Our virtual-reality laboratory studies how people grasp things that aren't there. We need a haptic glove controller for the right hand, worn on hand and forearm, that resists the fingers when they meet a virtual object.

1. Quantity: 20 a year, at a middle price for research equipment.
2. Fit: a size 10 hand, and forearms 210 to 230 mm round.
3. Sensing: how far each finger and the thumb close, how far the thumb swings, and how far the wrist bends.
4. Free movement: it follows a hand that makes a fist in 0.5 s with the wrist still, and pulls with at most 1 N at any tip.
5. Resistance, adjustable in fine steps: 1.5 N at the pad of any one straight finger for 2 s, and 0.5 N for as long as we like. The wearer can always overpower it.
6. Mass: at most 400 g in all, and at most 10 g on any finger, glove included.
7. Size on the forearm: at most 90 mm along it, 130 mm across it and 35 mm above the skin on its back.
8. Power: 15-minute trials without a cable, and charging through USB-C.
9. Safety: the other hand finds one stop control without looking. Stopping and overheating both cut all force without relying on software. Loss of power frees the hand.
10. Strength: whatever holds the force at a fingertip survives three times the greatest working force for a moment.
11. Use: indoors, dry, at room temperature.
12. Repair: worn pieces are changed on our bench with hand tools.

The maker is a small prototype shop with machining, printing, laser cutting, sewing and electronics benches, and the usual outside suppliers of boards, castings, mouldings, sheet work and standard components.

**Design reasoning**

**What the hand asks for**

The worst case for force is a straight finger. The index pad lies 39 + 26 + 21 = 86 mm from its knuckle, so 1.5 N there is 0.13 N m at the knuckle. The 10 g limit for a finger decides where the actuators go: a small gear motor alone weighs about 10 g.

**Pulling from the forearm**

Rigid levers over the fingers could carry the force, but their pivots would have to match each wearer's joints. Wires along the backs of the fingers use the wearer's own joints as pivots. As a finger closes, its wire gets longer over the knuckles and turns a spool. That turn measures the bend, and a motor on the spool resists it.

A brake in place of the motor could resist, but it couldn't wind in slack as the hand opens. Motors do both, and their current sets the force in fine steps.

There are seven wires: one for each finger, two for the thumb (its swing, and its two outer joints) and one for the wrist. A bent wrist also draws wire from every finger, so its own wire is needed to subtract that share.

**Choosing the gearing**

Over the knuckle the index wire runs 11.9 + 1.6 = 13.5 mm from the joint's axis. A fist pays out about 58 mm. In 0.5 s that averages 116 mm/s, and a smooth movement peaks near 220 mm/s.

I take a 6 V N20 gear motor at 63:1, with 92 mN m at stall, limited to 80 mN m. The spool lays the wire at radius 4.9 mm:

- Pull: 80 / 4.9 = 16 N, or about 14 N after an estimated 15% loss at idler and eyelet.
- Speed: 520 rpm × 7.4 / 6 = 640 rpm, or 330 mm/s unloaded.
- At the index pad: 14 × 13.5 / 86 = 2.2 N.

A 30:1 gearbox would give about 1.0 N there, which is too little. At 100:1 the wire would reach only 208 mm/s, less than the fist's peak.

Heat limits the time. The winding is about 4 Ω, so 1.33 A makes 7 W, which is allowed for 2 s. The drive then eases to 23 mN m, which is 4 N of wire and 0.6 W.

**Spool, bearing and wire**

The wire is 0.5 mm braided polyethylene. It can be knotted inside the spool and bends round an idler root of only 4.2 mm, which is tight for steel cable. The spool is turned aluminium with a V groove of 0.7 mm pitch. It carries 3.75 turns with the hand open, or 116 mm. A fist and a bent wrist together take about 98 mm.

A D bore takes the torque, and an M2 set screw only places the spool. A flanged 3 × 6 × 2.5 mm ball bearing beyond the spool stops the wire's 16 N from hanging on the gearbox's bush alone. The bearing's housing has no spigot: it finds the shaft first and is then screwed to the motor mount.

The shroud stands 0.35 mm off the groove's crests, less than the wire's thickness, so slack wire can't climb out.

**Feeling a light wire**

Motor current is a poor measure of small forces behind a gearbox. Each wire therefore turns over an idler on a sprung arm, with a magnet above a Hall sensor. The spring's 1.4 N acts 8.4 mm from the pivot and the idler sits at 16.3 mm, which gives 0.72 N. For six of the wires the wrap multiplies the pull by about 1.77, so the arm lifts off at 0.4 N. It rests on its stop at between 1.4 and 1.7 N, and in between it gives 4 mm of wire. That takes up the motor's lag. A free hand is followed at 1 N, in the middle of that range. Above it, motor current sets the force.

The spring is wound from 0.5 mm wire. With 0.6 mm it would press with 3.2 N, and the arm would lift only at 0.9 N. The hand would then have to be followed at about 2 N, which is 2 × 13.0 / 18 = 1.4 N at the thumb's tip about its end joint, 0.4 N too much.

The idler is brass on a stainless axle, in PTFE grease. Arm, mount and spool housing are milled from 6061 aluminium because they hold small bores, and two of them M2 threads, in close relation.

**Seven drives round a forearm**

Each drive is 12.4 mm wide and lies along the arm. At 12.6 mm pitch, seven in one flat row would span 88 mm, and the thumb's wires would have to turn round the edge of the wrist. Five lie on the back instead, and two in a wing on the thumb side. A sloping facet joins the wings and covers the main board; its recess has two hollow pegs. The battery lies behind the motors with nothing over it, so that it can swell by 2 mm.

Shell and base are filament-printed PETG, with 2 mm general walls. At 20 a year, a moulding tool wouldn't pay. Both are printed standing on the front wall. The base's saddle curve then lies within the layers, and so does the strap's pull.

**Holding on to arm and hand**

The forearm unit sits on a 3 mm neoprene pad, held by hook tape. A 50 mm strap runs between two 3 mm steel pins. With 80 N spread over a 51.2 mm span, a pin bends at 80 × 51.2 / 8 = 512 N mm, or 193 MPa, which suits hardened steel.

The glove is a bought knit work glove. Its 51 printed guides and one double block are sewn on, since thread follows knit that stretches. Bores open like bells, so the wire slides over a curve.

An oval brass bead on each wire meets the ceramic eyelet in the front wall when the hand is at its open limit. An empty glove therefore can't overfill a spool.

**Current, leads and stopping**

A two-cell 7.4 V, 550 mAh pack feeds a fused main board. Five loose wires run to a small board on each motor, in lanes clear of the battery. The port board carries the USB-C socket and the stop switch.

A latch without software feeds all the drives. A tap on the broad red key clears it, and so does a thermostat on any motor at 65 °C. There are no brakes, so a dead battery leaves the motors free to be turned by the hand.

**Building and mending**

Each drive is built and tried on the bench with its wire wound on. The drives go into the base, the thumb's first, and are screwed from the front. Battery and boards follow, with the battery plugged in last, and then the shell, screwed from below. The glove's cuff is sewn to the loose pad, which is pressed in over two of those screws. Wires are threaded and knotted last, and then their beads are crimped.

For a new wire the pad peels off, the shell lifts, and the drive comes out. Its spool housing slides off, as nothing on the shaft is glued. That is slow, but needs only hand tools.

**Check against the brief**

1. Quantity: suits printing and machining. Price: not costed; parts and shop hours must be priced before release.
2. Fit: met. The glove is bought in size 10. At 220 mm round the strap's free end laps about 60 mm and its hook tab needs 40, which leaves 20 mm for larger arms.
3. Sensing: met for total bend, with the hand in line with the forearm. One wire can't tell a finger's joints apart. A 20° sideways turn of the wrist may read as up to 12 mm of finger wire, a fifth of a fist. That stays open: this turn needs a sensor of its own, unless the laboratory can do without it, which it has yet to be asked.
4. Fist in 0.5 s: speed met, 330 against 220 mm/s. Free pull: to be tested. 1 N of wire gives 1 × 15.4 / 40 = 0.4 N at the thumb's tip about its knuckle, and 1 × 13.0 / 18 = 0.7 N about its end joint. Guide friction comes on top: 0.3 N is left for it, and it is still to be measured. The arm spring's scatter, 0.3 N of wire, would use up 0.2 N of that, so each arm must be calibrated with a known pull.
5. Resistance: met by calculation for 2 s, to be tested for longer. The ring finger is weakest, with 2.1 N for 2 s and 0.6 N lasting. How warm a motor gets under the lasting force is to be tested, since the drive lets go at 55 °C. Just above the tension arm's range, gearbox friction may coarsen the steps that motor current sets, which is to be tested too. All wires share 45 N, so only three can pull fully at once. These forces are a cue that the wearer should be able to close through. Gearbox drag adds to them, though, so that is to be tested too.
6. Mass: met, estimated at 350 g in all and 5.5 g on the heaviest digit; to be weighed.
7. Size: met, with 80.5 mm along over the pad, 113.7 mm across over the stop key, and 31.7 mm above the skin, with the cuff's knit under the pad.
8. Trials: to be tested. The pack holds 4.1 Wh, and seven motors holding steadily take 3.9 W. USB-C: met, with 5 V at 0.5 A to a two-cell charger on the main board.
9. Safety: to be tested, on each unit before it is worn. Without power the hand must still turn the gearboxes, and their drag isn't known yet.
10. Strength: to be tested. The last finger guide must take 45 N briefly, by the wire's 14 N. As the wearer closes through, though, friction adds to the pull: 16 / 0.85 = 19 N. Guide, stitches and knot must therefore be worked out and tested for 57 N, plus the gearbox's share. Under lasting load I estimate only 23 N, against the wire's 14.
11. Use: met. There are no seals, so it must stay dry.
12. Repair: met, though a worn motor takes its bonded board with it. The idler needs fresh grease with each new wire; run dry, it would wear and lose force.

design.py (build123d, millimetres) builds the pieces and their assembly, and ends with product, the parts list, where each made piece names the folder of its shop programs. Its other words: bodies: what moves as one, the first standing still; joins: how the copies of a body hold; joints: a tree, each at 0 in the pose drawn; stops: copies that meet at the end of a range; couples: gears, screws, belts and cables; springs: their two ends; cables: drawn only; order: each copy with the way it comes from, and how far; show: about six seconds of the product at work; stands: false if it is held, hung or bolted down; mounted: what a wall, door or bench holds; yearly: how many are made in a year; spec: the ratings, loads, sizes and flows of such a product; drives: what moves each axis; tools: tool points with their payload. Part 1 of 3:

FILE: design.py
"""Haptic glove controller, right hand: a knit glove with sewn-on wire guides, and seven wire drives in a forearm housing.

The forearm's axis is Y, the back of the hand looks to +Z and the thumb lies toward -X.
"""
import math
from functools import cache

from build123d import *


LIFT = 53.9  # the forearm's axis above the thumb's lowest guide

# ---- Housing: a back wing and a thumb wing at right angles, joined by a facet
WALL, GAP = 2.0, 0.25  # the wall, and the play between printed pieces
LENGTH, REAR_LENGTH = 70.0, 38.0
BACK_Z, BACK_END_X = 53.5, 58.0  # back wing
RAISED_Z, RAISED_X0, RAISED_X1 = 60.0, -24.0, 44.0  # raised front section
VENTS, VENT_X, VENT_PITCH, VENT_W = 4, -9.5, 15.5, 9.0  # the slots along its rear edge
INLETS, INLET_Y, INLET_PITCH, INLET_Z, INLET = 4, 42.5, 3.0, 43.5, (1.5, 6.0)  # air for the motors, through its end
THIN_WALL = 1.2  # where an idler's hood or the leads need room
THUMB_X, THUMB_TOP_Z, THUMB_END_Z = -52.0, 33.0, -13.5  # thumb wing
STEP_Y, THUMB_STEP_Z = 49.0, -3.5  # the step in its end
RIM_Z, RIM_X = 38.5, -36.5  # where shell and base part
FACET_ANGLE = 40.0
FACET_N, RECESS_N, RIM_N = 53.8, 48.0, 38.0  # facet, floor of the recess and rim, from the forearm's axis
REAR_R, RIDGE_R, FACET_R, RECESS_R, CORNER_R = 3.0, 1.2, 6.0, 4.0, 5.0
PEG_S, PEG_YS = 1.5, (47.0, 64.0)  # two hollow pegs in the recess
PEG_FOOT_D, PEG_FOOT_H = 11.0, 2.0
PEG_NECK_D, PEG_D, PEG_BORE, PEG_H = 5.6, 5.0, 1.5, 5.8
PEG_SHOULDER_H, PEG_TIP_D = 4.0, 3.5

# ---- Base, pad and strap
SADDLE_R = 33.0
FLOOR = SADDLE_R + WALL
REAR_WALL = 1.35  # the base's own, inside the shell's: it carries the strap's pull across the forearm
STRAP_W, STRAP_T, STRAP_Y, STRAP_TURN_R = 50.0, 2.0, 32.0, 2.0  # webbing with loop on both faces
FOREARM_AT, FOREARM_R = (7.0, -5.5), 35.0  # the strap lies on a forearm 220 round, and closes on any from 185 to 255
STRAP_SEAM, STRAP_LAP = 30.0, 88.0  # degrees round the forearm that its sewn end and its free end lie on it
TAB_L, TAB_T = 40.0, 1.5  # the hook tab, sewn under the free end
STRAP_PIN_D, STRAP_PIN_L, STRAP_PIN_BORE = 3.0, 60.0, 3.2  # ISO 8734
SLOT_L, LUG_T, EYE_D = 51.2, 2.5, 7.0  # the strap's room between the eyes that hold a pin
LUG_X, LUG_Z, LUG_RIB_Z = 42.75, 25.0, 30.5
TAPE_END, TAIL_END, TAIL_PIN, PAD_END = 205.0, 207.0, 215.0, 222.0  # degrees round the forearm, from +X over the back
TAIL_R = SADDLE_R + EYE_D / 2
TAPE_T, TAPE_END_X = 0.5, 39.0  # hook tape in the saddle, on which the pad's loop face catches
PAD_T, PAD_R = 3.0, 6.0
PAD_Y0, PAD_Y1, PAD_END_X = -7.5, LENGTH + 3, 41.0  # it stands out past both ends of the base
RIB_H, RIB_PLAY = 0.7, 0.2  # the ribs that a drive's foot drops between

# ---- Screws and heat-set inserts
SILL_Z, SILL_N, THUMB_SILL_Z = 49.0, 44.0, 25.0  # the thick front wall that the drives are screwed to
SHELL_SCREWS = [(-2.6, 66.5, SILL_Z), (35.2, 66.5, SILL_Z), (-42.0, 66.5, THUMB_SILL_Z), (52.5, 7.2, RIM_Z)]
SHELL_GRIPS, BOSS_D = (16.0, 16.0, 16.0, 5.5), 6.4
INSERT_D, INSERT_L, INSERT_DEPTH = 3.5, 4.0, 6.0
SHELL_SINK = (2.9, 5.7)  # hole and countersink for ISO 10642 M2.5
END_HOLE_D, END_BORE_D, END_GRIP, CHANNEL_W = 2.4, 4.3, 3.0, 2.6  # hole and counterbore for ISO 7045 M2
M2, M2_CORE, M2_CLEAR, M2_DEPTH, TAP_ROOM = 2.0, 1.6, 2.2, 3.6, 0.7
LEAD_IN, EDGE_BREAK = 0.3, 0.2  # chamfers: at a fit, and on a pin or lip

# ---- Liners: bought ceramic eyelets, which take the wires through the front wall. Their flanges lie outside, and bear the stop beads
LINER_D, LINER_PLAY, LINER_L, LINER_BORE, LINER_MOUTH_R = 2.5, 0.05, 3.0, 0.8, 0.55
LINER_FLANGE_D, LINER_FLANGE_T, LINER_BOSS_D = 3.6, 0.8, 5.0
LINER_SLOPE, LINER_Y, LINER_Z, LINER_GRIP = 42.0, 16.0, 5.2, 2.2  # its bore's inner end, from the gear motor's face and axis, and its length
LOW_LINER = (-47.0, STEP_Y - WALL + LINER_L, -8.8)  # in the thumb wing's step
# Stop beads: oval, so that they slide through the guides. One meets its liner when the digit is straight and the wrist bent back to its limit;
# the thumb side's, when the thumb is spread and the wrist bent in. That ends the winding before the spool's groove is full
BEAD_D, BEAD_L, BEAD_END_D = 1.3, 2.6, 0.7
BEAD_GAPS = {"thumb side": 14, "thumb back": 4, "index": 8, "middle": 9, "wrist": 9, "ring": 13, "little": 10}

# ---- Wire drive, seven alike; origin on the gear motor's face, Y along its shaft
DRIVE_PITCH, DRIVE_X, DRIVE_Y = 12.6, -15.2, 52.0  # five in the back wing
THUMB_DRIVE_X, UPPER_DRIVE_Z, LOWER_DRIVE_Y, LOWER_DRIVE_Z = -42.5, 16.5, 35.0, 2.7  # two in the thumb wing
DRIVE_W, FOOT_Z, TOP_Z = 12.4, -6.5, 6.7
# Gear motor
MOTOR_W, MOTOR_H, GEARBOX_L, MOTOR_L = 12.0, 10.0, 9.0, 24.0
MOTOR_BOSS_D, MOTOR_HOLES = 4.0, 9.0  # N20 face
SHAFT_D, SHAFT_L, SHAFT_FLAT, SHAFT_PLAY = 3.0, 10.0, 1.0, 0.02  # N20 D-shaft
DISC_D, DISC_Y, DISC_T, TERMINAL_X = 7.6, -27.8, 2.2, 4.8  # magnet disc and terminals at its rear
# Motor mount
PLATE_T, PLATE_WEB, PLATE_FOOT_Z = 3.0, 1.2, -5.8
PILOT_D, FACE_HOLE_D, HEAD_SLOT_W = MOTOR_BOSS_D + 0.1, 1.8, 4.8
CHEEK_Z, CHEEK_TOP, FORK_R = 7.8, 13.5, 1.6  # the fork that carries the arm
SHELF_Y, SHELF_Z, BAR_Y = -2.2, 5.15, -9.8  # under the spring; under the arm's tail
# Spool: a left-hand V groove lays the wire, and a D bore takes the shaft. It lies wholly on the flat, 1.2 from where that ends
SPOOL_Y, SPOOL_L, SPOOL_CORE_D, SPOOL_D = 3.2, 4.1, 9.0, 9.9
GROOVE_PITCH, GROOVE_ROOT, GROOVE_ANGLE = 0.7, 0.1, 60.0
SET_SCREW_L = 3.0  # ISO 4026 M2, under the groove; it is tightened with the shaft pushed in and a 0.2 feeler between spool and mount
SPOOL_NOSE_D, SPOOL_NOSE_L, NOSE_PLAY = 3.9, 0.2, 0.2  # where the shaft floats further, the nose meets the bearing's inner ring
KNOT_R, KNOT_D, KNOT_FEED_D, KNOT_FEED_Z = 3.05, 1.5, 0.7, 0.65
WRAPS = 3.75  # turns with the hand open: a fist and a bent wrist take 3 off; at the bead's stop 4.2 at most lie on, of 4.6
# Spool housing: its shroud is nearer the groove's crests than the wire is thick
SHROUD_D, HOUSING_END, WIRE_WAY_Z, FOOT_CHAMFER = 10.6, 12.0, 0.5, 1.0
STEP_X, STEP_Z, STEP_R = 2.4, 2.5, 2.1  # room for the idler
BEARING_D, BEARING_W, BEARING_FLANGE_D, BEARING_FLANGE_T = 6.0, 2.5, 7.2, 0.6  # MF63
BEARING_Y, BEARING_SEAT_D, FLANGE_SEAT_D = SPOOL_Y + SPOOL_L + SPOOL_NOSE_L + NOSE_PLAY, BEARING_D - 0.01, BEARING_FLANGE_D + 0.4
END_SCREW_X, END_SCREW_Z = -4.0, 4.8  # the two screws from the base's sill
JOIN_X, JOIN_Z = -3.7, 9.8  # the screw into the motor mount
EAR_T, EAR_R, EAR_ROOT_R = 3.0, 2.2, 0.8
# Tension arm, with its pivot, idler, spring and magnet
ARM_X0, ARM_X1, ARM_Z, ARM_R, ARM_TAIL_Y = -1.1, 4.5, 11.0, 2.0, -11.0
ARM_X, NOSE_X = (ARM_X0 + ARM_X1) / 2, 3.2  # the nose is narrowed for the idler
PIVOT_Y, PIN_D, PIN_L = -8.0, 2.0, 12.0  # ISO 2338
PIVOT_BORE, SIDE_PLAY = 2.03, 0.1
PIN_SEAT_D, PIN_SEAT_L, PIN_SLIP_D = 1.98, 2.5, 2.03  # the pin slips through the thin cheek, and is tight only at the far end of the thick one
IDLER_X, IDLER_Y = 4.5, 8.3
IDLER_D, IDLER_ROOT_D, IDLER_W, IDLER_GROOVE, IDLER_BORE = 5.4, 4.2, 2.2, 1.1, 2.5
HOOD_X, HOOD_Y, HOOD_TOP, HOOD_GAP, HOOD_LEAN = 5.7, 3.8, 14.6, 0.15, 15.0  # the hood shuts a slack wire into the idler's groove
HUMP_Y, HUMP_RUN, HUMP_R = -2.0, 2.0, 3.2  # the arm's back rises over the spring, and runs on into the hood
AXLE_PRESS, AXLE_HEAD_D, AXLE_HEAD_T = 0.02, 3.8, 0.5
SPRING_Y, SPRING_SEAT_Z, SPRING_SEAT_D, SPRING_ROOM = 0.4, 6.0, 4.6, 0.4  # its pocket is that much longer toward the nose, since the arm tilts
SPRING_D, SPRING_WIRE, SPRING_COILS, SPRING_FREE, SPRING_FITTED = 4.5, 0.5, 3.5, 8.3, 7.8  # 2.8 N/mm, and 1.4 N as fitted
MAGNET_Y, MAGNET_D, MAGNET_T, MAGNET_SEAT_D, MAGNET_SUNK = -4.3, 3.0, 2.0, 3.1, 0.2

# ---- Boards and battery
BOARD_HOLE_D, BOARD_CORNER_R = 2.2, 1.0
POST_D, POST_BORE, POST_DEPTH = 5.6, 3.0, 4.0
PLUG_H, PLUG_REACH, PLUG_AXIS = 6.7, 5.5, 0.9  # an upright Pico-Clasp plug's height; room to draw a level DF52 plug, and the height of its wires
# Drive board, on the motor; its front edge butts against the motor mount
DRIVE_BOARD_OUTLINE = [(-6, -29.1), (6, -29.1), (6, SHELF_Y), (-6, SHELF_Y)]
DRIVE_BOARD_Z, DRIVE_BOARD_T = 5.1, 0.8
DRIVE_SOCKET_Y, LEAD_HOLE_X, LEAD_HOLE_Y, ENCODER_AT = -17.1, 4.7, -24.9, (3.2, -27.3)
# Main board, under the facet: across it, and along the arm
MAIN_N, MAIN_T = 40.5, 1.0
MAIN_OUTLINE = [(-23.2, 4.2), (13, 4.2), (13, 20.7), (7, 20.7), (7, 39), (-12, 39), (-12, 20.7), (-23.2, 20.7)]
MAIN_HOLES = [(-10, 6.8), (9.5, 7), (-9, 23)]
SOCKET_S, SOCKET_PITCH, SOCKET_ROWS = -18.6, 8.9, {12.2: ("thumb side", "port", "little", "ring"), 17.5: ("thumb back", "index", "middle", "wrist")}
MAIN_SOCKETS = {name: (SOCKET_S + k * SOCKET_PITCH, y) for y, row in SOCKET_ROWS.items() for k, name in enumerate(row)}
BATTERY_SOCKET, BATTERY_PINS = (-18.2, 13.6), (2.8, 3.0)  # under the board's edge, its mouth to the thumb side, where a finger reaches it
# Port board, at the back wing's end
PORT_Z, PORT_T = 36.5, 1.0
PORT_OUTLINE = [(43.5, 11), (55.7, 11), (55.7, 35.6), (43.5, 35.6)]
PORT_HOLES = [(46.2, 13.7), (46.2, 32.9)]
USB_Y, PORT_SOCKET = 17.5, (46.15, 23.3)
# Stop key, on the square plunger of an angled B3F-3150 switch; origin on the switch's face, Z along the plunger
SWITCH_X, SWITCH_Y, SWITCH_H = 55.3, 30.2, 4.0
SWITCH_W, SWITCH_L, SWITCH_TOP, SWITCH_LEGS_L = 7.3, 3.7, 3.4, 6.25
PLUNGER_W, PLUNGER_L, SWITCH_TRAVEL = 2.4, 3.9, 0.25
KEY, KEY_R, KEY_GAP = (12.0, 16.0, 3.0), 3.0, 0.7  # the head, which stands so far off the wall
KEY_STEM, KEY_STEM_Z, KEY_PLAY, KEY_WINDOW = 5.0, 1.5, 0.2, (6.2, 7.2)
# Battery, on foam tape in a walled bay; nothing lies over it, so that it has 2 mm to swell
BATTERY, BATTERY_AT = (55.0, 17.0, 14.0), (14.2, 12.4)
BATTERY_PAD, BATTERY_PAD_R = (53.0, 15.0, 0.5), 2.0
BAY_PLAY, BAY_WALL, BAY_NOTCH = 0.3, 1.2, 9.0
# Leads: loose wires, drawn as bundles that lie side by side in lanes
LEAD_D, LEAD_R, LANE, LANE_H, LANE_N = 1.4, 1.8, 1.45, 1.55, MAIN_N + MAIN_T + PLUG_H + 2.6

# ---- Glove
KNIT, DIP = 1.2, 0.5  # the wall, and the nitrile on its palm side
DIP_ARC, THUMB_DIP_ARC = 265.0, 235.0
WRIST, WRIST_ROLL = (-3.0, 109.0, 2.0), 8.0  # its axis lies along the row of knuckles
CUFF_RIBS, CUFF_RIB_Y, CUFF_RIB_PITCH, CUFF_FURROW = 17, 75.0, 2.0, (0.5, 0.25)  # the ribbing; a furrow's width and depth
# Sections: y, middle x and z, half width, half height, fullness, arch, roll, yaw
CUFF_R = SADDLE_R - TAPE_T - PAD_T
CUFF_ROWS = [(56, 0, 0, CUFF_R, CUFF_R, 2.0, 0, 35, 0), (64, 0, 0, CUFF_R, CUFF_R, 2.0, 0, 35, 0), (72, 0, 0, CUFF_R, CUFF_R, 2.0, 0, 35, 0),
             (80, 1, 1, 32.5, 28.5, 2.05, 0, 35, 0), (90, 0.5, 2, 36.5, 27.5, 2.1, 0, 34, 1), (100, -2, 2, 41.5, 27, 2.2, 0, 32, 3),
             (110, -3, 2, 43.3, 27, 2.2, 0, 30, 6)]
HAND_ROWS = [(94, -2.5, 2, 32, 18, 2.2, 0, 30, 6), (101, -3, 2, 39, 23.7, 2.2, 0, 30, 6), (110, -3, 2, 42, 25.7, 2.2, 0, 30, 6),
             (123, -1.5, 6, 44, 25, 2.3, 2, 25, 2), (137, 1, 11.5, 46.5, 22.5, 2.3, 5, 19, -2), (150, 4.5, 16.5, 48.5, 19.5, 2.4, 7, 13, -6),
             (163, 9, 21, 48.5, 16.8, 2.6, 8, 8, -8), (173, 11, 24, 47.5, 14.8, 2.9, 8, 5, -9), (182, 9, 24.5, 44.5, 13, 3.0, 7, 5, -9),
             (190, 5, 24.5, 37, 10.5, 3.0, 5, 7, -8), (196, 2, 24.5, 25, 6, 2.6, 2, 9, -7)]
HAND_DIP = [(105, 250), (100, 265), (95, 285), (90, 295), (90, 298), (90, 298), (90, 298)]  # where the dip begins and ends, from the fourth row on
# Finger sections: length between joints, radius at the near joint, radius at the far one
SECTIONS = {"root": (37, 11.3, 11.3), "long root": (39, 11.9, 11.3), "middle": (26, 11.3, 10.4), "tip": (21, 10.4, 9.7),
            "little root": (28, 10.0, 9.5), "little middle": (21, 9.5, 8.9), "little tip": (18, 8.9, 8.4),
            "thumb base": (32, 19.5, 13.8), "thumb root": (22, 13.8, 11.4), "thumb tip": (18, 11.4, 10.2)}
# Digits: knuckle, yaw, pitch, roll, the bend of the two outer joints, and the three sections
DIGITS = {"index": ((-22.5, 179, 16), -11, 3, 3, (5, 0), ("long root", "middle", "tip")),
          "middle": ((2, 187, 23), 2, 3, 0, (3, 7), ("long root", "middle", "tip")),
          "ring": ((26, 178.5, 23), 7.5, 6.5, -1, (16, 9), ("root", "middle", "tip")),
          "little": ((48, 167, 19.5), 13, 2, -3, (18, 5), ("little root", "little middle", "little tip")),
          "thumb": ((-26.5, 124, -13.5), -48, -22, 46, (0, 6), ("thumb base", "thumb root", "thumb tip"))}
# The wearer's ranges, from straight; the thumb's first joint swings it toward the index finger
BEND_RANGES = {"finger": ((-15, 80), (-5, 100), (-5, 80)), "thumb": ((-10, 45), (-10, 55), (-10, 80))}
WRIST_RANGE = (-15, 70)
FINGERS = ("index", "middle", "ring", "little")
THUMB_WEB = 15.0  # how far the thumb's base flares toward the index finger

# ---- Wire guides: width, length, height of the crown above the knit, height at the ends, radius of the underside, stitch holes apart
GUIDES = {"Finger guide": (13.5, 6.0, 3.2, 2.8, 12.0, 9.6), "Hand guide": (13.5, 6.0, 3.8, 2.0, 60.0, 9.6), "Cuff guide": (12.0, 6.5, 6.0, 2.0, 36.0, 7.0)}
BLOCK = (16.5, 6.5, 5.5, 2.5, 36.0, 9.0)  # the same for the cuff block; the last is between its two wire bores
STITCH_D, STITCH_PITCH = 1.3, 2.8
WIRE_D, WIRE_TAIL, WIRE_BORE, BEAD_BORE = 0.5, 4.0, 1.0, BEAD_D + 0.4
BORE_D = {"Finger guide": WIRE_BORE, "Hand guide": BEAD_BORE, "Cuff guide": BEAD_BORE, "Cuff block": BEAD_BORE}  # no bead gets as far as a finger
BORE_Z = {"Finger guide": 1.6, "Hand guide": 1.9, "Cuff guide": 3.0, "Cuff block": 2.2}
FLARE_R, MOUTH_D = 3.5, {"Finger guide": 2.1, "Hand guide": 2.7, "Cuff guide": 4.2, "Cuff block": 3.4}  # a bore opens like a bell at both ends
BLOCK_R, BLOCK_EDGE_R = 1.2, 0.6
# The block's stitch holes slant from its front face to its underside, so that top and rear stay plain
BLOCK_STITCH_X, BLOCK_STITCH_Z, BLOCK_STITCH_SLOPE = 1.2, 3.7, 37.0

# Routes from the housing to the tip. A guide: kind, section of the glove, mm along it, degrees round it, degrees of skew.
# Without a kind, the wire only rides over the knit there. The thumb side's passes the axes of the thumb's outer joints, so that their bend moves it under 1 mm
F, H, C = "Finger guide", "Hand guide", "Cuff guide"
BLOCK_SEAT = ("cuff", 94.5, -17, 0)
ROUTES = {
    "thumb side": [(C, "cuff", 99, -114, -15), (None, "thumb 0", 18, -78, -20), (F, "thumb 1", 4, -80, 0), (F, "thumb 2", 10, -85, 0), (F, "thumb 2", 17, -85, 0)],
    "thumb back": [(C, "cuff", 93, -71, -20), (H, "hand", 114, -91, -40), (F, "thumb 1", 5.5, 2, 0), (F, "thumb 2", 9, 1, 0), (F, "thumb 2", 17.5, -2, 0)],
    "index": [(C, "cuff", 106.5, -30, -5), (H, "hand", 126.5, -35, -3), (H, "hand", 167.5, -35, 0), (H, "hand", 178.5, -37, 0), (F, "index 0", 21, -5, 0),
              (F, "index 1", 5.5, -2, 0), (F, "index 1", 16, -5, 0), (F, "index 2", 5.5, -3, 0), (F, "index 2", 12.5, -8, 0), (F, "index 2", 21, -9, 0)],
    "middle": [(C, "cuff", 106.5, -4, 0), (H, "hand", 124, 1, 3), (H, "hand", 131, 2.5, 3), (H, "hand", 162, 2, 3), (H, "hand", 175.5, 2, 3), (F, "middle 0", 17, -13, 0),
               (F, "middle 1", 5.5, -3, 0), (F, "middle 1", 15, -10, 0), (F, "middle 2", 7, -8, 0), (F, "middle 2", 15, -8, 0), (F, "middle 2", 21.5, -8, 0)],
    "wrist": [(C, "cuff", 95, 10, -8)],
    "ring": [(C, "cuff", 95, 29, -14), (C, "cuff", 104.5, 25, -6), (H, "hand", 120.5, 26, 5), (H, "hand", 153, 28, 5), (H, "hand", 168.5, 28, 8),
             (None, "ring 0", 16, 0, 0), (F, "ring 1", 5.5, 12, 0), (F, "ring 1", 18, 10, 0), (F, "ring 2", 6, 9, 0), (F, "ring 2", 14, 9, 0), (F, "ring 2", 21.5, 6, 0)],
    "little": [(C, "cuff", 95, 50, 0), (C, "cuff", 104, 48, -4), (H, "hand", 119, 50, 5), (H, "hand", 145.5, 45, 10), (H, "hand", 160, 47, 12),
               (F, "little 0", 16.5, 2, 0), (F, "little 1", 5.5, 8, 0), (F, "little 1", 17, 4, 0), (F, "little 2", 9, 1, 0), (F, "little 2", 18, 4, 0)]}
WRIST_ANCHOR = ROUTES["middle"][1][1:]  # the wrist's wire is tied through a stitch hole of this guide


# ======== Housing

FACET = Plane(Rot(0, -FACET_ANGLE, 0))  # X across the facet, Z square to it
SIN, COS = math.sin(math.radians(FACET_ANGLE)), math.cos(math.radians(FACET_ANGLE))
ALONG = Rot(-90, 0, 0)  # Z along the forearm, and so along a motor's shaft
LOW = (Align.CENTER, Align.CENTER, Align.MIN)
HIGH = (Align.CENTER, Align.CENTER, Align.MAX)

DRIVES = {"thumb side": Pos(THUMB_DRIVE_X, LOWER_DRIVE_Y, LOWER_DRIVE_Z) * Rot(0, 180, 0),
          "thumb back": Pos(THUMB_DRIVE_X, DRIVE_Y, UPPER_DRIVE_Z),
          **{name: Pos(DRIVE_X + k * DRIVE_PITCH, DRIVE_Y, FLOOR - FOOT_Z) for k, name in enumerate(("index", "middle", "wrist", "ring", "little"))}}
# A wire's way through the sill begins at its liner's bore, and Z points to the idler. A liner's origin is under its flange, and its shank points to -Z
WIRE_WAYS = {name: at * Pos(IDLER_X, LINER_Y, LINER_Z) * Rot(90 - LINER_SLOPE, 0, 0) for name, at in DRIVES.items() if name != "thumb side"}
LINERS = {"thumb side": Pos(LOW_LINER) * ALONG, **{name: at * Pos(0, 0, -LINER_GRIP) * Rot(180, 0, 0) for name, at in WIRE_WAYS.items()}}
END_HOLES = [Pos(END_SCREW_X, HOUSING_END, side * END_SCREW_Z) * ALONG for side in (-1, 1)]  # on the spool housing
END_SCREWS = [at * hole * Pos(0, 0, END_GRIP) for at in DRIVES.values() for hole in END_HOLES]
SHELL_SCREW_SEATS = [Pos(x, y, z - grip) * Rot(180, 0, 0) for (x, y, z), grip in zip(SHELL_SCREWS, SHELL_GRIPS)]
STRAP_PINS = [Pos(x, WALL + GAP, z) * ALONG for x, z, _ in (Vector(TAIL_R, 0).rotate(Axis.Z, TAIL_PIN), Vector(LUG_X, LUG_Z))]
MAIN_AT = FACET.location * Pos(0, 0, MAIN_N)
BOARD_POSTS = [MAIN_AT * Pos(s, y) for s, y in MAIN_HOLES]
PORT_POSTS = [Pos(x, y, PORT_Z) for x, y in PORT_HOLES]
STOP_AT = Plane((SWITCH_X, SWITCH_Y, PORT_Z + PORT_T + SWITCH_H), x_dir=(0, 1, 0), z_dir=(1, 0, 0)).location
FIRST_LANE = DRIVE_Y + DRIVE_SOCKET_Y - PLUG_REACH - LEAD_R


def across(y):
    """The plane across the arm at y, with X and Z as its axes; it is extruded toward -Y."""
    return Plane.XZ.offset(-y)


def facet_x(n, z):
    return (COS * z - n) / SIN


def facet_z(n, x):
    return (n + SIN * x) / COS


def block(x0, x1, y0, y1, z0, z1):
    return Solid.make_box(x1 - x0, y1 - y0, z1 - z0, Plane((x0, y0, z0)))


def rod(at, d, z0, z1):
    """A cylinder along the Z of a location."""
    return Solid.make_cylinder(d / 2, z1 - z0, Plane(at).offset(z0))


def countersink(at, d, head_d, depth):
    """The hole for an ISO 10642 screw whose head is flush at this place."""
    cone = Solid.make_cone(d / 2, head_d / 2, (head_d - d) / 2, Plane(at).offset((d - head_d) / 2))
    return cone.fuse(rod(at, d, -depth, 0), rod(at, head_d, 0, 14)).clean()


def wing_section(crest, t):
    """A section of the housing, t inside its skin: the saddle, both end walls, and the crest as corners with their radii."""
    r, corners = SADDLE_R + t, [(x, z) for x, z, _ in crest]
    with BuildSketch() as sketch:
        with BuildLine():
            Polyline((0, r), (corners[0][0], r), *corners, (THUMB_X + t, THUMB_END_Z + t), (-r, THUMB_END_Z + t), (-r, 0))
            CenterArc((0, 0), r, 90, 90)
        make_face()
        for x, z, radius in crest:
            if radius > t:
                fillet(sketch.vertices().sort_by_distance((x, z))[0], radius - t)
    return sketch.sketch


@cache
def envelope(t=0.0):
    """The whole housing as a solid, or with t the room inside it."""
    back, top, raised, side = BACK_Z - t, THUMB_TOP_Z - t, RAISED_Z - t, RAISED_X0 + t
    ridge = (THUMB_X + t, top, RIDGE_R)
    crest = [(BACK_END_X - t, back, RIDGE_R), (facet_x(FACET_N - t, back), back, FACET_R), (facet_x(FACET_N - t, top), top, 0), ridge]
    rear, sharp = wing_section(crest, t), wing_section([(x, z, r * (r > REAR_R)) for x, z, r in crest], t)
    front = wing_section([(RAISED_X1 - t, raised, RIDGE_R), (side, raised, RIDGE_R), (side, facet_z(RECESS_N - t, side), RECESS_R + 2 * t),
                          (facet_x(RECESS_N - t, top), top, RECESS_R + 2 * t), ridge], t)
    with BuildPart() as rear_part:
        extrude(across(REAR_LENGTH - t) * sharp, REAR_LENGTH - 2 * t, dir=(0, -1, 0))
        if not t:
            rim = rear_part.faces().sort_by(Axis.Y)[0].edges()
            fillet([e for e in rim if FACET.to_local_coords(e.center()).Z > RECESS_N - 5 or e.center().X > BACK_END_X - 1 or e.center().X < THUMB_X + 1
                    or e.center().Z > BACK_Z - 1], REAR_R)
        extrude(across(REAR_LENGTH) * rear, REAR_LENGTH + 1, dir=(0, -1, 0), mode=Mode.INTERSECT)
    with BuildPart() as part:
        extrude(across(LENGTH - t) * front, LENGTH - REAR_LENGTH - 2 * t, dir=(0, -1, 0))
        with BuildSketch(Plane.XY.offset(-30)):
            with Locations((RAISED_X1 - t, LENGTH - t)):
                Rectangle(CORNER_R - t, CORNER_R - t, align=Align.MAX)
            with Locations((RAISED_X1 - CORNER_R, LENGTH - CORNER_R)):
                Circle(CORNER_R - t, mode=Mode.SUBTRACT)
        extrude(amount=100, mode=Mode.SUBTRACT)
        add(rear_part.part)
        if t:
            with BuildSketch(across(REAR_LENGTH + t)):
                add(rear)
                add(front, mode=Mode.INTERSECT)
            extrude(amount=2 * t)
        with BuildSketch(Plane.YZ.offset(THUMB_X - 1)) as step:
            Polygon((STEP_Y - t, -20), (LENGTH + 1, -20), (LENGTH + 1, 10), (LENGTH - t, 10), (LENGTH - t, THUMB_STEP_Z + t), (STEP_Y - t, THUMB_STEP_Z + t), align=None)
            fillet(step.vertices().sort_by_distance((THUMB_X - 1, LENGTH - t, THUMB_STEP_Z + t))[0], 4 - t)
        extrude(amount=-THUMB_X - SADDLE_R - WALL + 1, mode=Mode.SUBTRACT)
    return part.part


def base_side(gap):
    """What belongs to the base: all under the rim, the thumb wing's floor, and the sill. The shell lifts off along Z."""
    with BuildPart() as part:
        with BuildSketch(across(LENGTH + 1)):
            Polygon((70, RIM_Z), (facet_x(RIM_N, RIM_Z), RIM_Z), (RIM_X - gap, facet_z(RIM_N, RIM_X - gap)), (RIM_X - gap, -30), (70, -30), align=None)
        extrude(amount=LENGTH + 2)
        beside = WALL + GAP - gap
        inside, x0, x1, n = THUMB_X + beside, RAISED_X0 + beside, RAISED_X1 - beside, SILL_N + gap
        add(block(inside, RIM_X, beside, LENGTH + 1, -30, UPPER_DRIVE_Z + FOOT_Z))
        with BuildSketch(across(DRIVE_Y + HOUSING_END - gap)):
            Polygon((x1, 0), (x1, SILL_Z), (x0, SILL_Z), (x0, facet_z(n, x0)), (facet_x(n, THUMB_SILL_Z), THUMB_SILL_Z), (inside, THUMB_SILL_Z), (inside, 0), align=None)
        extrude(amount=-10)
    return part.part


def ports():
    """Windows in the back wing's end for the USB-C plug and the stop key's stem."""
    z = PORT_Z + PORT_T
    with BuildPart() as part:
        with BuildSketch(Plane.YZ.offset(BACK_END_X - WALL - 1)):
            with Locations((USB_Y, z + 1.6)):
                RectangleRounded(12.6, 6.8, 2)
            with Locations((SWITCH_Y, z + SWITCH_H + (KEY_WINDOW[0] - KEY_WINDOW[1]) / 2)):
                RectangleRounded(*KEY_WINDOW, 0.8)
        extrude(amount=WALL + 2)
    return part.part


def hood_room(top, side=0.0):
    """Room for a tension arm's hood, in the frame of its drive."""
    return block(ARM_X0 - 0.7, HOOD_X + 0.7 + side, HUMP_Y - HUMP_RUN, IDLER_Y + ARM_R + 0.7, CHEEK_TOP, top)


def drive_rib():
    """One of the ribs that centre and square a drive by its housing's chamfered foot."""
    foot = DRIVE_PITCH / 2 - DRIVE_W / 2 + FOOT_CHAMFER - RIB_PLAY
    with BuildPart() as part:
        with BuildSketch(across(HOUSING_END)):
            with Locations((0, FOOT_Z)):
                Trapezoid(2 * foot, RIB_H, 45, align=(Align.CENTER, Align.MIN))
        extrude(amount=HOUSING_END - PLATE_T)
    return part.part


def battery_bay(wall=0.0):
    """The room for the battery, or that with its walls."""
    length, width, height = (size + 2 * (BAY_PLAY + wall) for size in BATTERY)
    with BuildPart() as part:
        with Locations((*BATTERY_AT, FLOOR + BATTERY_PAD[2] + BATTERY[2])):
            Box(length, width, height + 4 if wall else BATTERY_PAD[2] + BATTERY[2], align=HIGH)
    return part.part


def make_shell():
    with BuildPart() as part:
        add(envelope())
        add(envelope(WALL), mode=Mode.SUBTRACT)
        for x, y, z in SHELL_SCREWS:
            ceiling = THUMB_TOP_Z if x < RIM_X else RAISED_Z if y > REAR_LENGTH else BACK_Z
            add(rod(Pos(x, y, 0), BOSS_D, z, ceiling - 1))
        x, y, z = SHELL_SCREWS[-1]
        add(block(x, BACK_END_X - 1, y - 2, y + 2, z, BACK_Z - 1))
        add(base_side(GAP), mode=Mode.SUBTRACT)
        with Locations(*((VENT_X + k * VENT_PITCH, REAR_LENGTH + WALL / 2, RAISED_Z - WALL) for k in range(VENTS))):
            Box(VENT_W, 2 * WALL, RAISED_Z - WALL - BACK_Z - 0.5, align=HIGH, mode=Mode.SUBTRACT)
        with Locations(*((RAISED_X1 - WALL / 2, INLET_Y + k * INLET_PITCH, INLET_Z) for k in range(INLETS))):
            Box(2 * WALL, *INLET, mode=Mode.SUBTRACT)
        # Room for the upper thumb drive's hood, and for the leads where they pass the index drive's board
        add(hood_room(THUMB_TOP_Z - THIN_WALL - UPPER_DRIVE_Z).moved(DRIVES["thumb back"]), mode=Mode.SUBTRACT)
        add(block(10, 16.5, FIRST_LANE - 4 * LANE, FIRST_LANE + LANE, LANE_N, FACET_N - THIN_WALL).moved(FACET.location), mode=Mode.SUBTRACT)
        add(ports(), mode=Mode.SUBTRACT)
        add([rod(Pos(at), INSERT_D, -1, INSERT_DEPTH) for at in SHELL_SCREWS], mode=Mode.SUBTRACT)
        for y in PEG_YS:
            peg = Plane(FACET.location * Pos(PEG_S, y, RECESS_N))
            with BuildSketch(Plane(peg.origin, x_dir=peg.y_dir, z_dir=peg.x_dir)):
                Polygon((0, -1), (PEG_FOOT_D / 2, -1), (PEG_FOOT_D / 2, 0.6), (PEG_NECK_D / 2, PEG_FOOT_H), (PEG_D / 2, PEG_SHOULDER_H),
                        (PEG_TIP_D / 2, PEG_SHOULDER_H + LEAD_IN), (PEG_TIP_D / 2, PEG_H), (0, PEG_H), align=None)
            revolve(axis=Axis(peg.origin, peg.z_dir))
            add(rod(peg.location, PEG_BORE, 0, PEG_H + 1), mode=Mode.SUBTRACT)
    return part.part


def make_base():
    rear, sill = WALL + GAP, DRIVE_Y + HOUSING_END
    with BuildPart() as part:
        add(envelope())
        add(envelope(WALL), mode=Mode.SUBTRACT)
        add(block(-60, 70, 0, rear + REAR_WALL, -30, 70) & envelope(WALL))
        # The sill, the boss under the shell's rear corner, and a web from the port board's post to the wall
        x, y, z = SHELL_SCREWS[-1]
        solids = [block(THUMB_X, RAISED_X1, sill, LENGTH, THUMB_STEP_Z, SILL_Z), block(x - BOSS_D / 2, BACK_END_X, rear, y + BOSS_D / 2, SADDLE_R, z)]
        solids.append(block(-2, 2, 0, REAR_LENGTH - 1 - PORT_HOLES[1][1], -2, 0).moved(PORT_POSTS[1]))
        add([solid & envelope() for solid in solids])
        add(base_side(0), mode=Mode.INTERSECT)
        add(block(-60, 70, -1, rear, -30, 70), mode=Mode.SUBTRACT)
        add(block(-60, 70, 0, rear + REAR_WALL, -30, 70) & envelope(rear))
        add(rod(LINERS["thumb side"], LINER_BOSS_D, -LINER_L, 0))
        # Seats of the drives that stand over the saddle's curve; the upper thumb drive's is the lower one's sill
        x0, low_sill, ledge = THUMB_X + rear, LOWER_DRIVE_Y + HOUSING_END, LOWER_DRIVE_Z - FOOT_Z
        seats = [block(DRIVE_X - DRIVE_PITCH / 2 - FOOT_CHAMFER, 2, DRIVE_Y + PLATE_T, sill, 20, FLOOR), block(x0, -25, low_sill, sill, THUMB_STEP_Z, UPPER_DRIVE_Z + FOOT_Z),
                 block(x0, -25, LOWER_DRIVE_Y + PLATE_T, low_sill + 2, ledge, ledge + WALL), battery_bay(BAY_WALL)]
        add([pedestal & envelope(1.0) for pedestal in seats])
        # A back drive drops between two ribs; a thumb drive slides in against one
        rib, sides = drive_rib(), {"thumb side": (-1,), "thumb back": (1,), "index": (-1, 1)}
        add([rib.moved(at * Pos(side * DRIVE_PITCH / 2, 0)) for name, at in DRIVES.items() for side in sides.get(name, (1,))])
        x, y, z = END_SCREWS[1].position
        add(block(x - 3, -SADDLE_R - 1, low_sill, y, z - 3, 0))
        add(hood_room(LOWER_DRIVE_Z - THUMB_END_Z - THIN_WALL, WALL).moved(DRIVES["thumb side"]), mode=Mode.SUBTRACT)
        # Posts under the boards; the rear ones run into the rear wall
        add([block(-POST_D / 2, POST_D / 2, rear - at.position.Y, 0, -18, 0).moved(at) & envelope(1.0) for at in BOARD_POSTS[:2]])
        add([rod(at, POST_D, -18, 0) & envelope(1.0) for at in BOARD_POSTS])
        add([rod(at, POST_D - 0.4, FLOOR - 1 - PORT_Z, 0) for at in PORT_POSTS])
        # Room under the stop switch's clipped legs
        add(block(-SWITCH_W / 2 - 1.2, SWITCH_W / 2 + 1.2, SADDLE_R + THIN_WALL - STOP_AT.position.Z, 0, -SWITCH_LEGS_L, -1).moved(STOP_AT), mode=Mode.SUBTRACT)
        # The battery's bay, with a notch for its lead
        add(battery_bay(), mode=Mode.SUBTRACT)
        with Locations((BATTERY_AT[0] - BATTERY[0] / 2, BATTERY_SOCKET[1] + 0.5, FLOOR)):
            Box(4 * BAY_WALL, BAY_NOTCH, BACK_Z - FLOOR, align=LOW, mode=Mode.SUBTRACT)
        # Strap lug and strap tail: each has two eyes for a steel pin
        y0, y1 = STRAP_Y - SLOT_L / 2, STRAP_Y + SLOT_L / 2
        add(block(LUG_X - LUG_T / 2, LUG_X + LUG_T / 2, rear, LENGTH - CORNER_R, LUG_Z, SADDLE_R + 1))
        with BuildSketch(across(LENGTH)):
            with BuildLine():
                inner = CenterArc((0, 0), SADDLE_R, 180, TAIL_PIN - 180)
                Polyline(inner @ 0, (-FLOOR, 0), (-FLOOR, THUMB_END_Z), Vector(TAIL_R + 1.5, 0).rotate(Axis.Z, TAIL_PIN), inner @ 1)
            make_face()
        extrude(amount=LENGTH - rear)
        add([rod(at, EYE_D - 0.1, 0, end - rear) for at, end in zip(STRAP_PINS, (LENGTH, LENGTH - CORNER_R))])
        add([block(SADDLE_R - 4, TAIL_R + 4, y0, y1, 0, 10).moved(Rot(0, -TAIL_END, 0)), block(LUG_X - 4, LUG_X + 4, y0, y1, 0, LUG_RIB_Z)], mode=Mode.SUBTRACT)
        add([rod(at, STRAP_PIN_BORE, 0, STRAP_PIN_L) for at in STRAP_PINS], mode=Mode.SUBTRACT)
        # Windows and holes; the lower thumb drive's screws are reached along two channels
        add(ports(), mode=Mode.SUBTRACT)
        add([rod(at, LINER_D, -LINER_L - 0.1, 0.1) for at in LINERS.values()], mode=Mode.SUBTRACT)
        r = LINER_FLANGE_D / 2 + 0.2
        add([rod(at, 2 * r, 0, 8) for at in (*LINERS.values(), *WIRE_WAYS.values())], mode=Mode.SUBTRACT)
        for name, at in WIRE_WAYS.items():
            (x, _, z), right = (at * Pos(0, r)).position, r + (name == "little")
            add([block(-r, right, 0, r, 0, 8).moved(at), block(x - r, x + right, sill, LENGTH, z, z + 6)], mode=Mode.SUBTRACT)  # the way is open at the top
        # Where a wall would be too thin to print, a wire's way opens into the next counterbore, and the outer ones to the sill's ends
        for at, screw in zip(list(WIRE_WAYS.values())[1:], END_SCREWS[7::2]):
            add([block(0, r + 0.1, -1.4, 1.4, 0, 8).moved(at), block(-END_BORE_D / 2 - 0.05, 0, -1.4, 1.4, 0, 8).moved(screw)], mode=Mode.SUBTRACT)
        add([block(0, r + 1, -r, 0, 0, 8).moved(WIRE_WAYS["little"]), block(-3, 0, -1.4, 1.4, 0, 8).moved(END_SCREWS[5])], mode=Mode.SUBTRACT)
        add([bore for at in END_SCREWS for bore in (rod(at, END_HOLE_D, -END_GRIP, 0), rod(at, END_BORE_D, 0, 20))], mode=Mode.SUBTRACT)
        for at, end, way, width in zip(END_SCREWS, (sill, LENGTH), (1, -1), (CHANNEL_W, END_BORE_D)):
            x, y, z = at.position
            add(block(x - width / 2, x + width / 2, y, end, *sorted((z, z + 3 * way))), mode=Mode.SUBTRACT)
        add([countersink(at, *SHELL_SINK, grip + 0.1) for at, grip in zip(SHELL_SCREW_SEATS, SHELL_GRIPS)], mode=Mode.SUBTRACT)
        add([rod(at, POST_BORE, -POST_DEPTH, 0.1) for at in BOARD_POSTS + PORT_POSTS], mode=Mode.SUBTRACT)
    return part.part


def walk(start, heading, moves):
    """Edges and end of a strip's middle line: a number is a straight, a pair is a turn (degrees to the left, radius)."""
    point, edges = Vector(start), []
    for move in moves:
        way = Vector(1, 0).rotate(Axis.Z, heading)
        if isinstance(move, tuple):
            angle, radius = move
            centre = point + way.rotate(Axis.Z, math.copysign(90, angle)) * radius
            middle, end = (centre + (point - centre).rotate(Axis.Z, angle * f) for f in (0.5, 1))
            edges.append(Edge.make_three_point_arc(point, middle, end))
            heading += angle
        else:
            end = point + way * move
            edges.append(Edge.make_line(point, end))
        point = end
    return edges, point, heading


def strip(start, heading, moves, thickness):
    """The section of a strip of that thickness along its middle line."""
    sides = []
    for side in (-thickness / 2, thickness / 2):
        first = Vector(start) + Vector(0, side).rotate(Axis.Z, heading)
        shifted = [(m[0], m[1] - side * math.copysign(1, m[0])) if isinstance(m, tuple) else m for m in moves]
        edges, last, _ = walk(first, heading, shifted)
        sides.append((first, last, edges))
    (a0, a1, a), (b0, b1, b) = sides
    return Face(Wire([*a, Edge.make_line(a1, b1), *b, Edge.make_line(b0, a0)]))


def lining(depth, x, end):
    """A middle line so deep inside the saddle, from x on its flat round to that angle."""
    r = SADDLE_R - depth
    return (x, r), 180, [x, (end - 90, r)]


def tape_path():
    return lining(TAPE_T / 2, TAPE_END_X, TAPE_END)


def pad_path():
    return lining(TAPE_T + PAD_T / 2, PAD_END_X, PAD_END)


def make_pad():
    """Neoprene, faced with loop fabric toward the saddle."""
    section = strip(*pad_path(), PAD_T)
    with BuildPart() as part:
        extrude(across(PAD_Y1) * section, PAD_Y1 - PAD_Y0, dir=(0, -1, 0))
        fillet(part.edges().filter_by(Axis.Z).group_by(Axis.X)[-1], PAD_R)
    return part.part


def wrapped(rounds, before, after):
    """A middle line on each round in turn (centre, and radius, positive for a left turn), with so many degrees on the first and the last."""
    runs = []
    for (a, ra), (b, rb) in zip(rounds, rounds[1:]):
        span = b - a
        runs.append((math.degrees(math.atan2(span.Y, span.X) - math.asin((rb - ra) / span.length)), math.sqrt(span.length ** 2 - (rb - ra) ** 2)))
    (centre, first), last = rounds[0], rounds[-1][1]
    heading, moves = runs[0][0] - math.copysign(before, first), [(math.copysign(before, first), abs(first)), runs[0][1]]
    for (_, r), (arrive, _), (leave, run) in zip(rounds[1:], runs, runs[1:]):
        moves += [((leave - arrive) % math.copysign(360, r), abs(r)), run]
    return centre - Vector(0, first).rotate(Axis.Z, heading), heading, [*moves, (math.copysign(after, last), abs(last))]


def strap_path():
    """From the end that is sewn round the tail's pin, under the forearm, round the lug's pin, and back to lie on itself by its hook tab."""
    turn, bite = STRAP_TURN_R + STRAP_T / 2, STRAP_TURN_R - STRAP_PIN_D / 2
    arm, r = Vector(FOREARM_AT), FOREARM_R + STRAP_T / 2
    tail, lug = Vector(TAIL_R, bite).rotate(Axis.Z, TAIL_PIN), Vector(LUG_X, LUG_Z - bite)
    return wrapped([(arm, -r - STRAP_T - 0.1), (tail, -turn), (arm, r), (lug, -turn), (arm, -r - STRAP_T - TAB_T)], STRAP_SEAM, STRAP_LAP)


def tab_path():
    """Back from the strap's free end, under it."""
    _, end, heading = walk(*strap_path())
    r = FOREARM_R + STRAP_T + TAB_T / 2
    return end - Vector(0, (STRAP_T + TAB_T) / 2).rotate(Axis.Z, heading), heading + 180, [(math.degrees(TAB_L / r), r)]


def webbing(path, thickness):
    section = strip(*path, thickness)
    with BuildPart() as part:
        extrude(across(STRAP_Y + STRAP_W / 2) * section, STRAP_W, dir=(0, -1, 0))
    return part.part


def make_strap():
    return webbing(strap_path(), STRAP_T)


def make_hook_tab():
    return webbing(tab_path(), TAB_T)


def make_hook_tape():
    return webbing(tape_path(), TAPE_T)


def turned(profile):
    with BuildPart() as part:
        with BuildSketch(Plane.XZ):
            Polygon(*profile, align=None)
        revolve(axis=Axis.Z)
    return part.part


def make_liner():
    """Flanged eyelet of polished alumina; both mouths are rounded."""
    r, outside, flange = LINER_BORE / 2, (LINER_D - LINER_PLAY) / 2, LINER_FLANGE_D / 2
    with BuildPart() as part:
        with BuildSketch(Plane.XZ) as section:
            Polygon((r, -LINER_L), (outside, -LINER_L), (outside, 0), (flange, 0), (flange, LINER_FLANGE_T), (r, LINER_FLANGE_T), align=None)
            fillet(section.vertices().group_by(Axis.X)[0], LINER_MOUTH_R)
        revolve(axis=Axis.Z)
    return part.part


def make_stop_bead():
    """As crimped on the wire. A knot on its outer side backs it, and isn't drawn"""
    bore, end = WIRE_D / 2, BEAD_END_D / 2
    with BuildPart() as part:
        with BuildSketch(Plane.XZ):
            with BuildLine():
                Polyline((end, 0), (bore, 0), (bore, BEAD_L), (end, BEAD_L))
                ThreePointArc((end, 0), (BEAD_D / 2, BEAD_L / 2), (end, BEAD_L))
            make_face()
        revolve(axis=Axis.Z)
    return part.part


# ======== Wire drive

SIDEWAYS = Rot(0, 90, 0)  # Z along the arm's pins
FACE_HOLES = [Pos(side * MOTOR_HOLES / 2, 0, 0) * ALONG for side in (-1, 1)]
JOIN_HOLE, PIVOT = Pos(JOIN_X, PLATE_T, JOIN_Z) * ALONG, Pos(0, PIVOT_Y, ARM_Z) * SIDEWAYS
KNOT_FEED, SET_HOLE = Pos(0, 0, KNOT_FEED_Z) * Rot(90, 0, 0), Pos(0, 0, SPOOL_L / 2) * Rot(-90, 0, 0)  # on the spool
GROOVE_SLOPE = math.tan(math.radians(GROOVE_ANGLE / 2))


def m2_hole(at):
    """A blind M2 thread under this place, with room for the tap's tip."""
    return rod(at, M2, -M2_DEPTH, 0).fuse(rod(at, M2_CORE, -M2_DEPTH - TAP_ROOM, 0)).clean()


def lead_in(at, d):
    """The chamfer at the mouth of a bore that goes down the Z of a location."""
    return Solid.make_cone(d / 2 - 0.5, d / 2 + LEAD_IN, LEAD_IN + 0.5, Plane(at).offset(-LEAD_IN - 0.5))

def make_gear_motor():
    with BuildPart() as part:
        with BuildSketch(across(0)):
            Rectangle(MOTOR_W, MOTOR_H)
        extrude(amount=GEARBOX_L)
        with BuildSketch(across(-GEARBOX_L)):
            Circle(MOTOR_W / 2)
            Rectangle(MOTOR_W + 1, MOTOR_H, mode=Mode.INTERSECT)
        extrude(amount=MOTOR_L - GEARBOX_L)
        add([rod(ALONG, MOTOR_BOSS_D, 0, 0.7), rod(ALONG, 5, -MOTOR_L - 1, -MOTOR_L), rod(ALONG, 1, DISC_Y, -MOTOR_L), rod(ALONG, DISC_D, DISC_Y, DISC_Y + DISC_T)])
        add([block(side * TERMINAL_X - 0.2, side * TERMINAL_X + 0.2, -MOTOR_L - 1.5, -MOTOR_L, -0.75, 0.75) for side in (-1, 1)])
        add(rod(ALONG, SHAFT_D + 0.06, -4.1, 1), mode=Mode.SUBTRACT)
        add([rod(at, 1.6, -2.6, 0) for at in FACE_HOLES], mode=Mode.SUBTRACT)
    return part.part


def make_motor_shaft():
    with BuildPart() as part:
        add(rod(ALONG, SHAFT_D - SHAFT_PLAY, -4, SHAFT_L))
        chamfer(part.edges().sort_by(Axis.Y)[-1], 0.2)
        add(block(-2, 2, 2, SHAFT_L + 1, -2, -SHAFT_FLAT), mode=Mode.SUBTRACT)
    return part.part


def make_motor_mount():
    half, x0, x1 = DRIVE_W / 2, ARM_X0 - SIDE_PLAY, ARM_X1 + SIDE_PLAY
    with BuildPart() as part:
        with BuildSketch(Plane.YZ):
            Polygon((PLATE_T, PLATE_FOOT_Z), (PLATE_T, CHEEK_TOP), (ARM_TAIL_Y, CHEEK_TOP), (ARM_TAIL_Y, CHEEK_Z), (SHELF_Y, CHEEK_Z),
                    (SHELF_Y, SHELF_Z), (0, SHELF_Z), (0, PLATE_FOOT_Z), align=None)
        extrude(amount=half, both=True)
        # The arm's fork, with a bar under its tail as the upper stop, and the spring's seat
        add(block(x0, x1, ARM_TAIL_Y - 1, PLATE_T + 1, ARM_Z - ARM_R, CHEEK_TOP), mode=Mode.SUBTRACT)
        chamfer(part.edges().filter_by(Axis.Y).group_by(Axis.Z)[-1].sort_by(Axis.X)[1:3], LEAD_IN)
        with BuildSketch(Plane.XY.offset(TOP_Z)) as fork:
            Polygon((x0, BAR_Y), (x1, BAR_Y), (x1, PLATE_T), (x0, PLATE_T), align=None)
            fillet(fork.vertices().group_by(Axis.Y)[0], FORK_R)
        extrude(amount=CHEEK_TOP - TOP_Z, mode=Mode.SUBTRACT)
        add(rod(Pos(ARM_X, SPRING_Y, 0), SPRING_SEAT_D, SPRING_SEAT_Z, TOP_Z), mode=Mode.SUBTRACT)
        add([rod(PIVOT, PIN_SEAT_D, -half, half), rod(PIVOT, PIN_SLIP_D, PIN_SEAT_L - half, half), lead_in(PIVOT * Pos(0, 0, half), PIN_SLIP_D)], mode=Mode.SUBTRACT)
        # The motor's pilot, and a slot for its screws' heads
        add([rod(ALONG, PILOT_D, 0, PLATE_T), lead_in(Rot(90, 0, 0), PILOT_D)], mode=Mode.SUBTRACT)
        add(block(-half, half, PLATE_WEB, PLATE_T, -HEAD_SLOT_W / 2, HEAD_SLOT_W / 2), mode=Mode.SUBTRACT)
        add([rod(at, FACE_HOLE_D, 0, PLATE_WEB) for at in FACE_HOLES], mode=Mode.SUBTRACT)
        add(m2_hole(JOIN_HOLE), mode=Mode.SUBTRACT)
    return part.part


def make_spool_housing():
    """It has no spigot: its bearing finds the motor's shaft, and the ear's screw then clamps it there."""
    half = DRIVE_W / 2
    with BuildPart() as part:
        with BuildSketch(across(HOUSING_END)) as end:
            Polygon((-half, FOOT_Z), (half, FOOT_Z), (half, STEP_Z), (STEP_X, STEP_Z), (STEP_X, TOP_Z), (-half, TOP_Z), align=None)
            chamfer(end.vertices().group_by(Axis.Y)[0], FOOT_CHAMFER)
            fillet(end.vertices().sort_by_distance((STEP_X, STEP_Z))[0], STEP_R)
        extrude(amount=HOUSING_END - PLATE_T)
        # The ear that is screwed to the motor mount
        with BuildSketch(across(PLATE_T + EAR_T)) as ear:
            Polygon((-half, TOP_Z - 1), (STEP_X, TOP_Z - 1), (STEP_X, TOP_Z), (JOIN_X + EAR_R, TOP_Z), (JOIN_X + EAR_R, JOIN_Z + EAR_R), (-half, JOIN_Z + EAR_R), align=None)
            fillet(ear.vertices().group_by(Axis.Y)[-1], EAR_R)
            fillet(ear.vertices().sort_by_distance((JOIN_X + EAR_R, TOP_Z))[0], EAR_ROOT_R)
            with Locations((JOIN_X, JOIN_Z)):
                Circle(M2_CLEAR / 2, mode=Mode.SUBTRACT)
        extrude(amount=EAR_T)
        # Shroud, the flange's recess and the bearing's seat
        shroud, floor, seat = SHROUD_D / 2, BEARING_Y + BEARING_FLANGE_T, BEARING_SEAT_D / 2
        with BuildSketch():
            Polygon((0, PLATE_T), (shroud + LEAD_IN, PLATE_T), (shroud, PLATE_T + LEAD_IN), (shroud, BEARING_Y), (FLANGE_SEAT_D / 2, BEARING_Y), (FLANGE_SEAT_D / 2, floor),
                    (seat + LEAD_IN, floor), (seat, floor + LEAD_IN), (seat, HOUSING_END), (0, HOUSING_END), align=None)
        revolve(axis=Axis.Y, mode=Mode.SUBTRACT)
        add(block(STEP_X, half + 1, 0, BEARING_Y, WIRE_WAY_Z, TOP_Z), mode=Mode.SUBTRACT)  # the wire's way up
        add([m2_hole(at) for at in END_HOLES], mode=Mode.SUBTRACT)
    return part.part


def spool_profile():
    """From the lead-in of the bore, over drum and nose."""
    bore, drum, nose, end = SHAFT_FLAT, SPOOL_D / 2, SPOOL_NOSE_D / 2, SPOOL_L + SPOOL_NOSE_L
    mouth = SHAFT_D / 2 + LEAD_IN
    return [(bore, mouth - bore), (mouth, 0), (drum, 0), (drum, SPOOL_L), (nose, SPOOL_L), (nose, end), (bore, end)]


def spool_groove():
    """One turn of the groove, from the feed hole."""
    root, over = SPOOL_CORE_D / 2, SPOOL_D / 2 + 0.03
    half = GROOVE_ROOT / 2 + (over - root) * GROOVE_SLOPE
    path = Helix(GROOVE_PITCH, GROOVE_PITCH, root, lefthand=True)
    with BuildPart() as part:
        with BuildSketch(Plane.XZ):
            Polygon((root, -GROOVE_ROOT / 2), (over, -half), (over, half), (root, GROOVE_ROOT / 2), align=None)
        sweep(path=path, is_frenet=True)
    return part.part.moved(Pos(0, 0, KNOT_FEED_Z) * Rot(0, 0, -90))


def make_spool():
    """The wire goes in at the feed hole and is knotted in the hole that it meets. The D bore drives the spool, and the set screw places it."""
    groove = spool_groove()
    with BuildPart() as part:
        add(turned(spool_profile()))
        for turn in range(-2, round(SPOOL_L / GROOVE_PITCH)):
            add(groove.moved(Pos(0, 0, turn * GROOVE_PITCH)), mode=Mode.SUBTRACT)
        with BuildSketch():
            Circle(SHAFT_D / 2)
            with Locations((0, SHAFT_FLAT + SHAFT_PLAY)):
                Rectangle(SHAFT_D, SHAFT_D, align=(Align.CENTER, Align.MIN), mode=Mode.SUBTRACT)
        extrude(amount=2 * SPOOL_L, both=True, mode=Mode.SUBTRACT)
        add(rod(Pos(0, -KNOT_R, 0), KNOT_D, -1, SPOOL_L + 1), mode=Mode.SUBTRACT)
        add([rod(KNOT_FEED, KNOT_FEED_D, KNOT_R, SPOOL_D), rod(SET_HOLE, M2, 0, SPOOL_D)], mode=Mode.SUBTRACT)
    return part.part


def arm_outline():
    """The arm from its side, as corners with their radii: from the tail over the back and round the nose."""
    under, nose = ARM_Z - ARM_R, IDLER_Y + ARM_R
    return [(ARM_TAIL_Y, under, 0), (ARM_TAIL_Y, CHEEK_TOP, 0), (HUMP_Y - HUMP_RUN, CHEEK_TOP, HUMP_R), (HUMP_Y, HOOD_TOP, 0), (nose, HOOD_TOP, ARM_R), (nose, under, ARM_R)]


def idler_room():
    """The hood's inside, likewise: up a leg that leans clear of the wire, close over the idler's rim, and out past the nose."""
    r, lean = IDLER_D / 2 + HOOD_GAP, math.radians(HOOD_LEAN)
    corner, drop = IDLER_Y - r * math.tan(math.pi / 4 - lean / 2), r + ARM_R + 1
    return [(corner - drop * math.tan(lean), ARM_Z + r - drop, 0), (corner, ARM_Z + r, r), (IDLER_Y + ARM_R + 1, ARM_Z + r, 0)]


def rounded(corners):
    with BuildSketch() as sketch:
        Polygon(*((u, v) for u, v, _ in corners[::-1]), align=None)
        for u, v, radius in corners:
            if radius:
                fillet(sketch.vertices().sort_by_distance((u, v))[0], radius)
    return sketch.sketch


def make_tension_arm():
    under, beyond = ARM_Z - ARM_R, IDLER_Y + ARM_R + 1
    side, room = rounded(arm_outline()), rounded([*idler_room(), (beyond, under - 1, 0)])
    with BuildPart() as part:
        extrude(Plane.YZ.offset(ARM_X0) * side, HOOD_X - ARM_X0, dir=(1, 0, 0))
        add(block(ARM_X1, HOOD_X, ARM_TAIL_Y, HOOD_Y, under, HOOD_TOP), mode=Mode.SUBTRACT)
        extrude(Plane.YZ.offset(NOSE_X) * room, HOOD_X - NOSE_X, dir=(1, 0, 0), mode=Mode.SUBTRACT)
        add(block(NOSE_X, HOOD_X, IDLER_Y, beyond, under, HOOD_TOP), mode=Mode.SUBTRACT)
        for x, y, d in ((ARM_X1, PIVOT_Y, PIVOT_BORE), (NOSE_X, IDLER_Y, PIN_D)):
            mouth = Pos(x, y, ARM_Z) * SIDEWAYS
            add([rod(mouth, d, ARM_X0 - x, 0), lead_in(mouth, d)], mode=Mode.SUBTRACT)
        add(rod(Pos(ARM_X, MAGNET_Y, under), MAGNET_SEAT_D, 0, MAGNET_SUNK + MAGNET_T), mode=Mode.SUBTRACT)
        with BuildSketch(Plane.XY.offset(under)):
            with Locations((ARM_X, SPRING_Y + SPRING_ROOM / 2)):
                SlotCenterToCenter(SPRING_ROOM, SPRING_SEAT_D, rotation=90)
        extrude(amount=SPRING_SEAT_Z + SPRING_FITTED - under, mode=Mode.SUBTRACT)
        chamfer(part.faces().sort_by(Axis.Z)[0].inner_wires().edges(), LEAD_IN)
    return part.part


def idler_profile():
    bore, root, rim, half, groove = IDLER_BORE / 2, IDLER_ROOT_D / 2, IDLER_D / 2, IDLER_W / 2, IDLER_GROOVE / 2
    return [(bore, -half), (rim, -half), (rim, -groove - EDGE_BREAK), (rim - EDGE_BREAK, -groove), (root, -groove), (root, groove),
            (rim - EDGE_BREAK, groove), (rim, groove + EDGE_BREAK), (rim, half), (bore + LEAD_IN, half), (bore, half - LEAD_IN)]


def make_idler():
    """It runs on its axle in PTFE grease, of which the bore's chamfer holds a store"""
    return turned(idler_profile())


def axle_profile():
    """The arm's face is at 0, and the shoulder seats in its chamfer; the idler runs between arm and head."""
    peg, run, head = (PIN_D + AXLE_PRESS) / 2, IDLER_BORE / 2 - 0.03, AXLE_HEAD_D / 2
    length, top, mouth = NOSE_X - ARM_X0 - 0.2, IDLER_X + IDLER_W / 2 + 0.1 - NOSE_X, run - peg
    return [(0, -length), (peg - EDGE_BREAK, -length), (peg, LEAD_IN - length), (peg, -LEAD_IN), (run, mouth - LEAD_IN), (run, top), (head, top),
            (head, top + AXLE_HEAD_T), (0, top + AXLE_HEAD_T)]


def make_idler_axle():
    return turned(axle_profile())
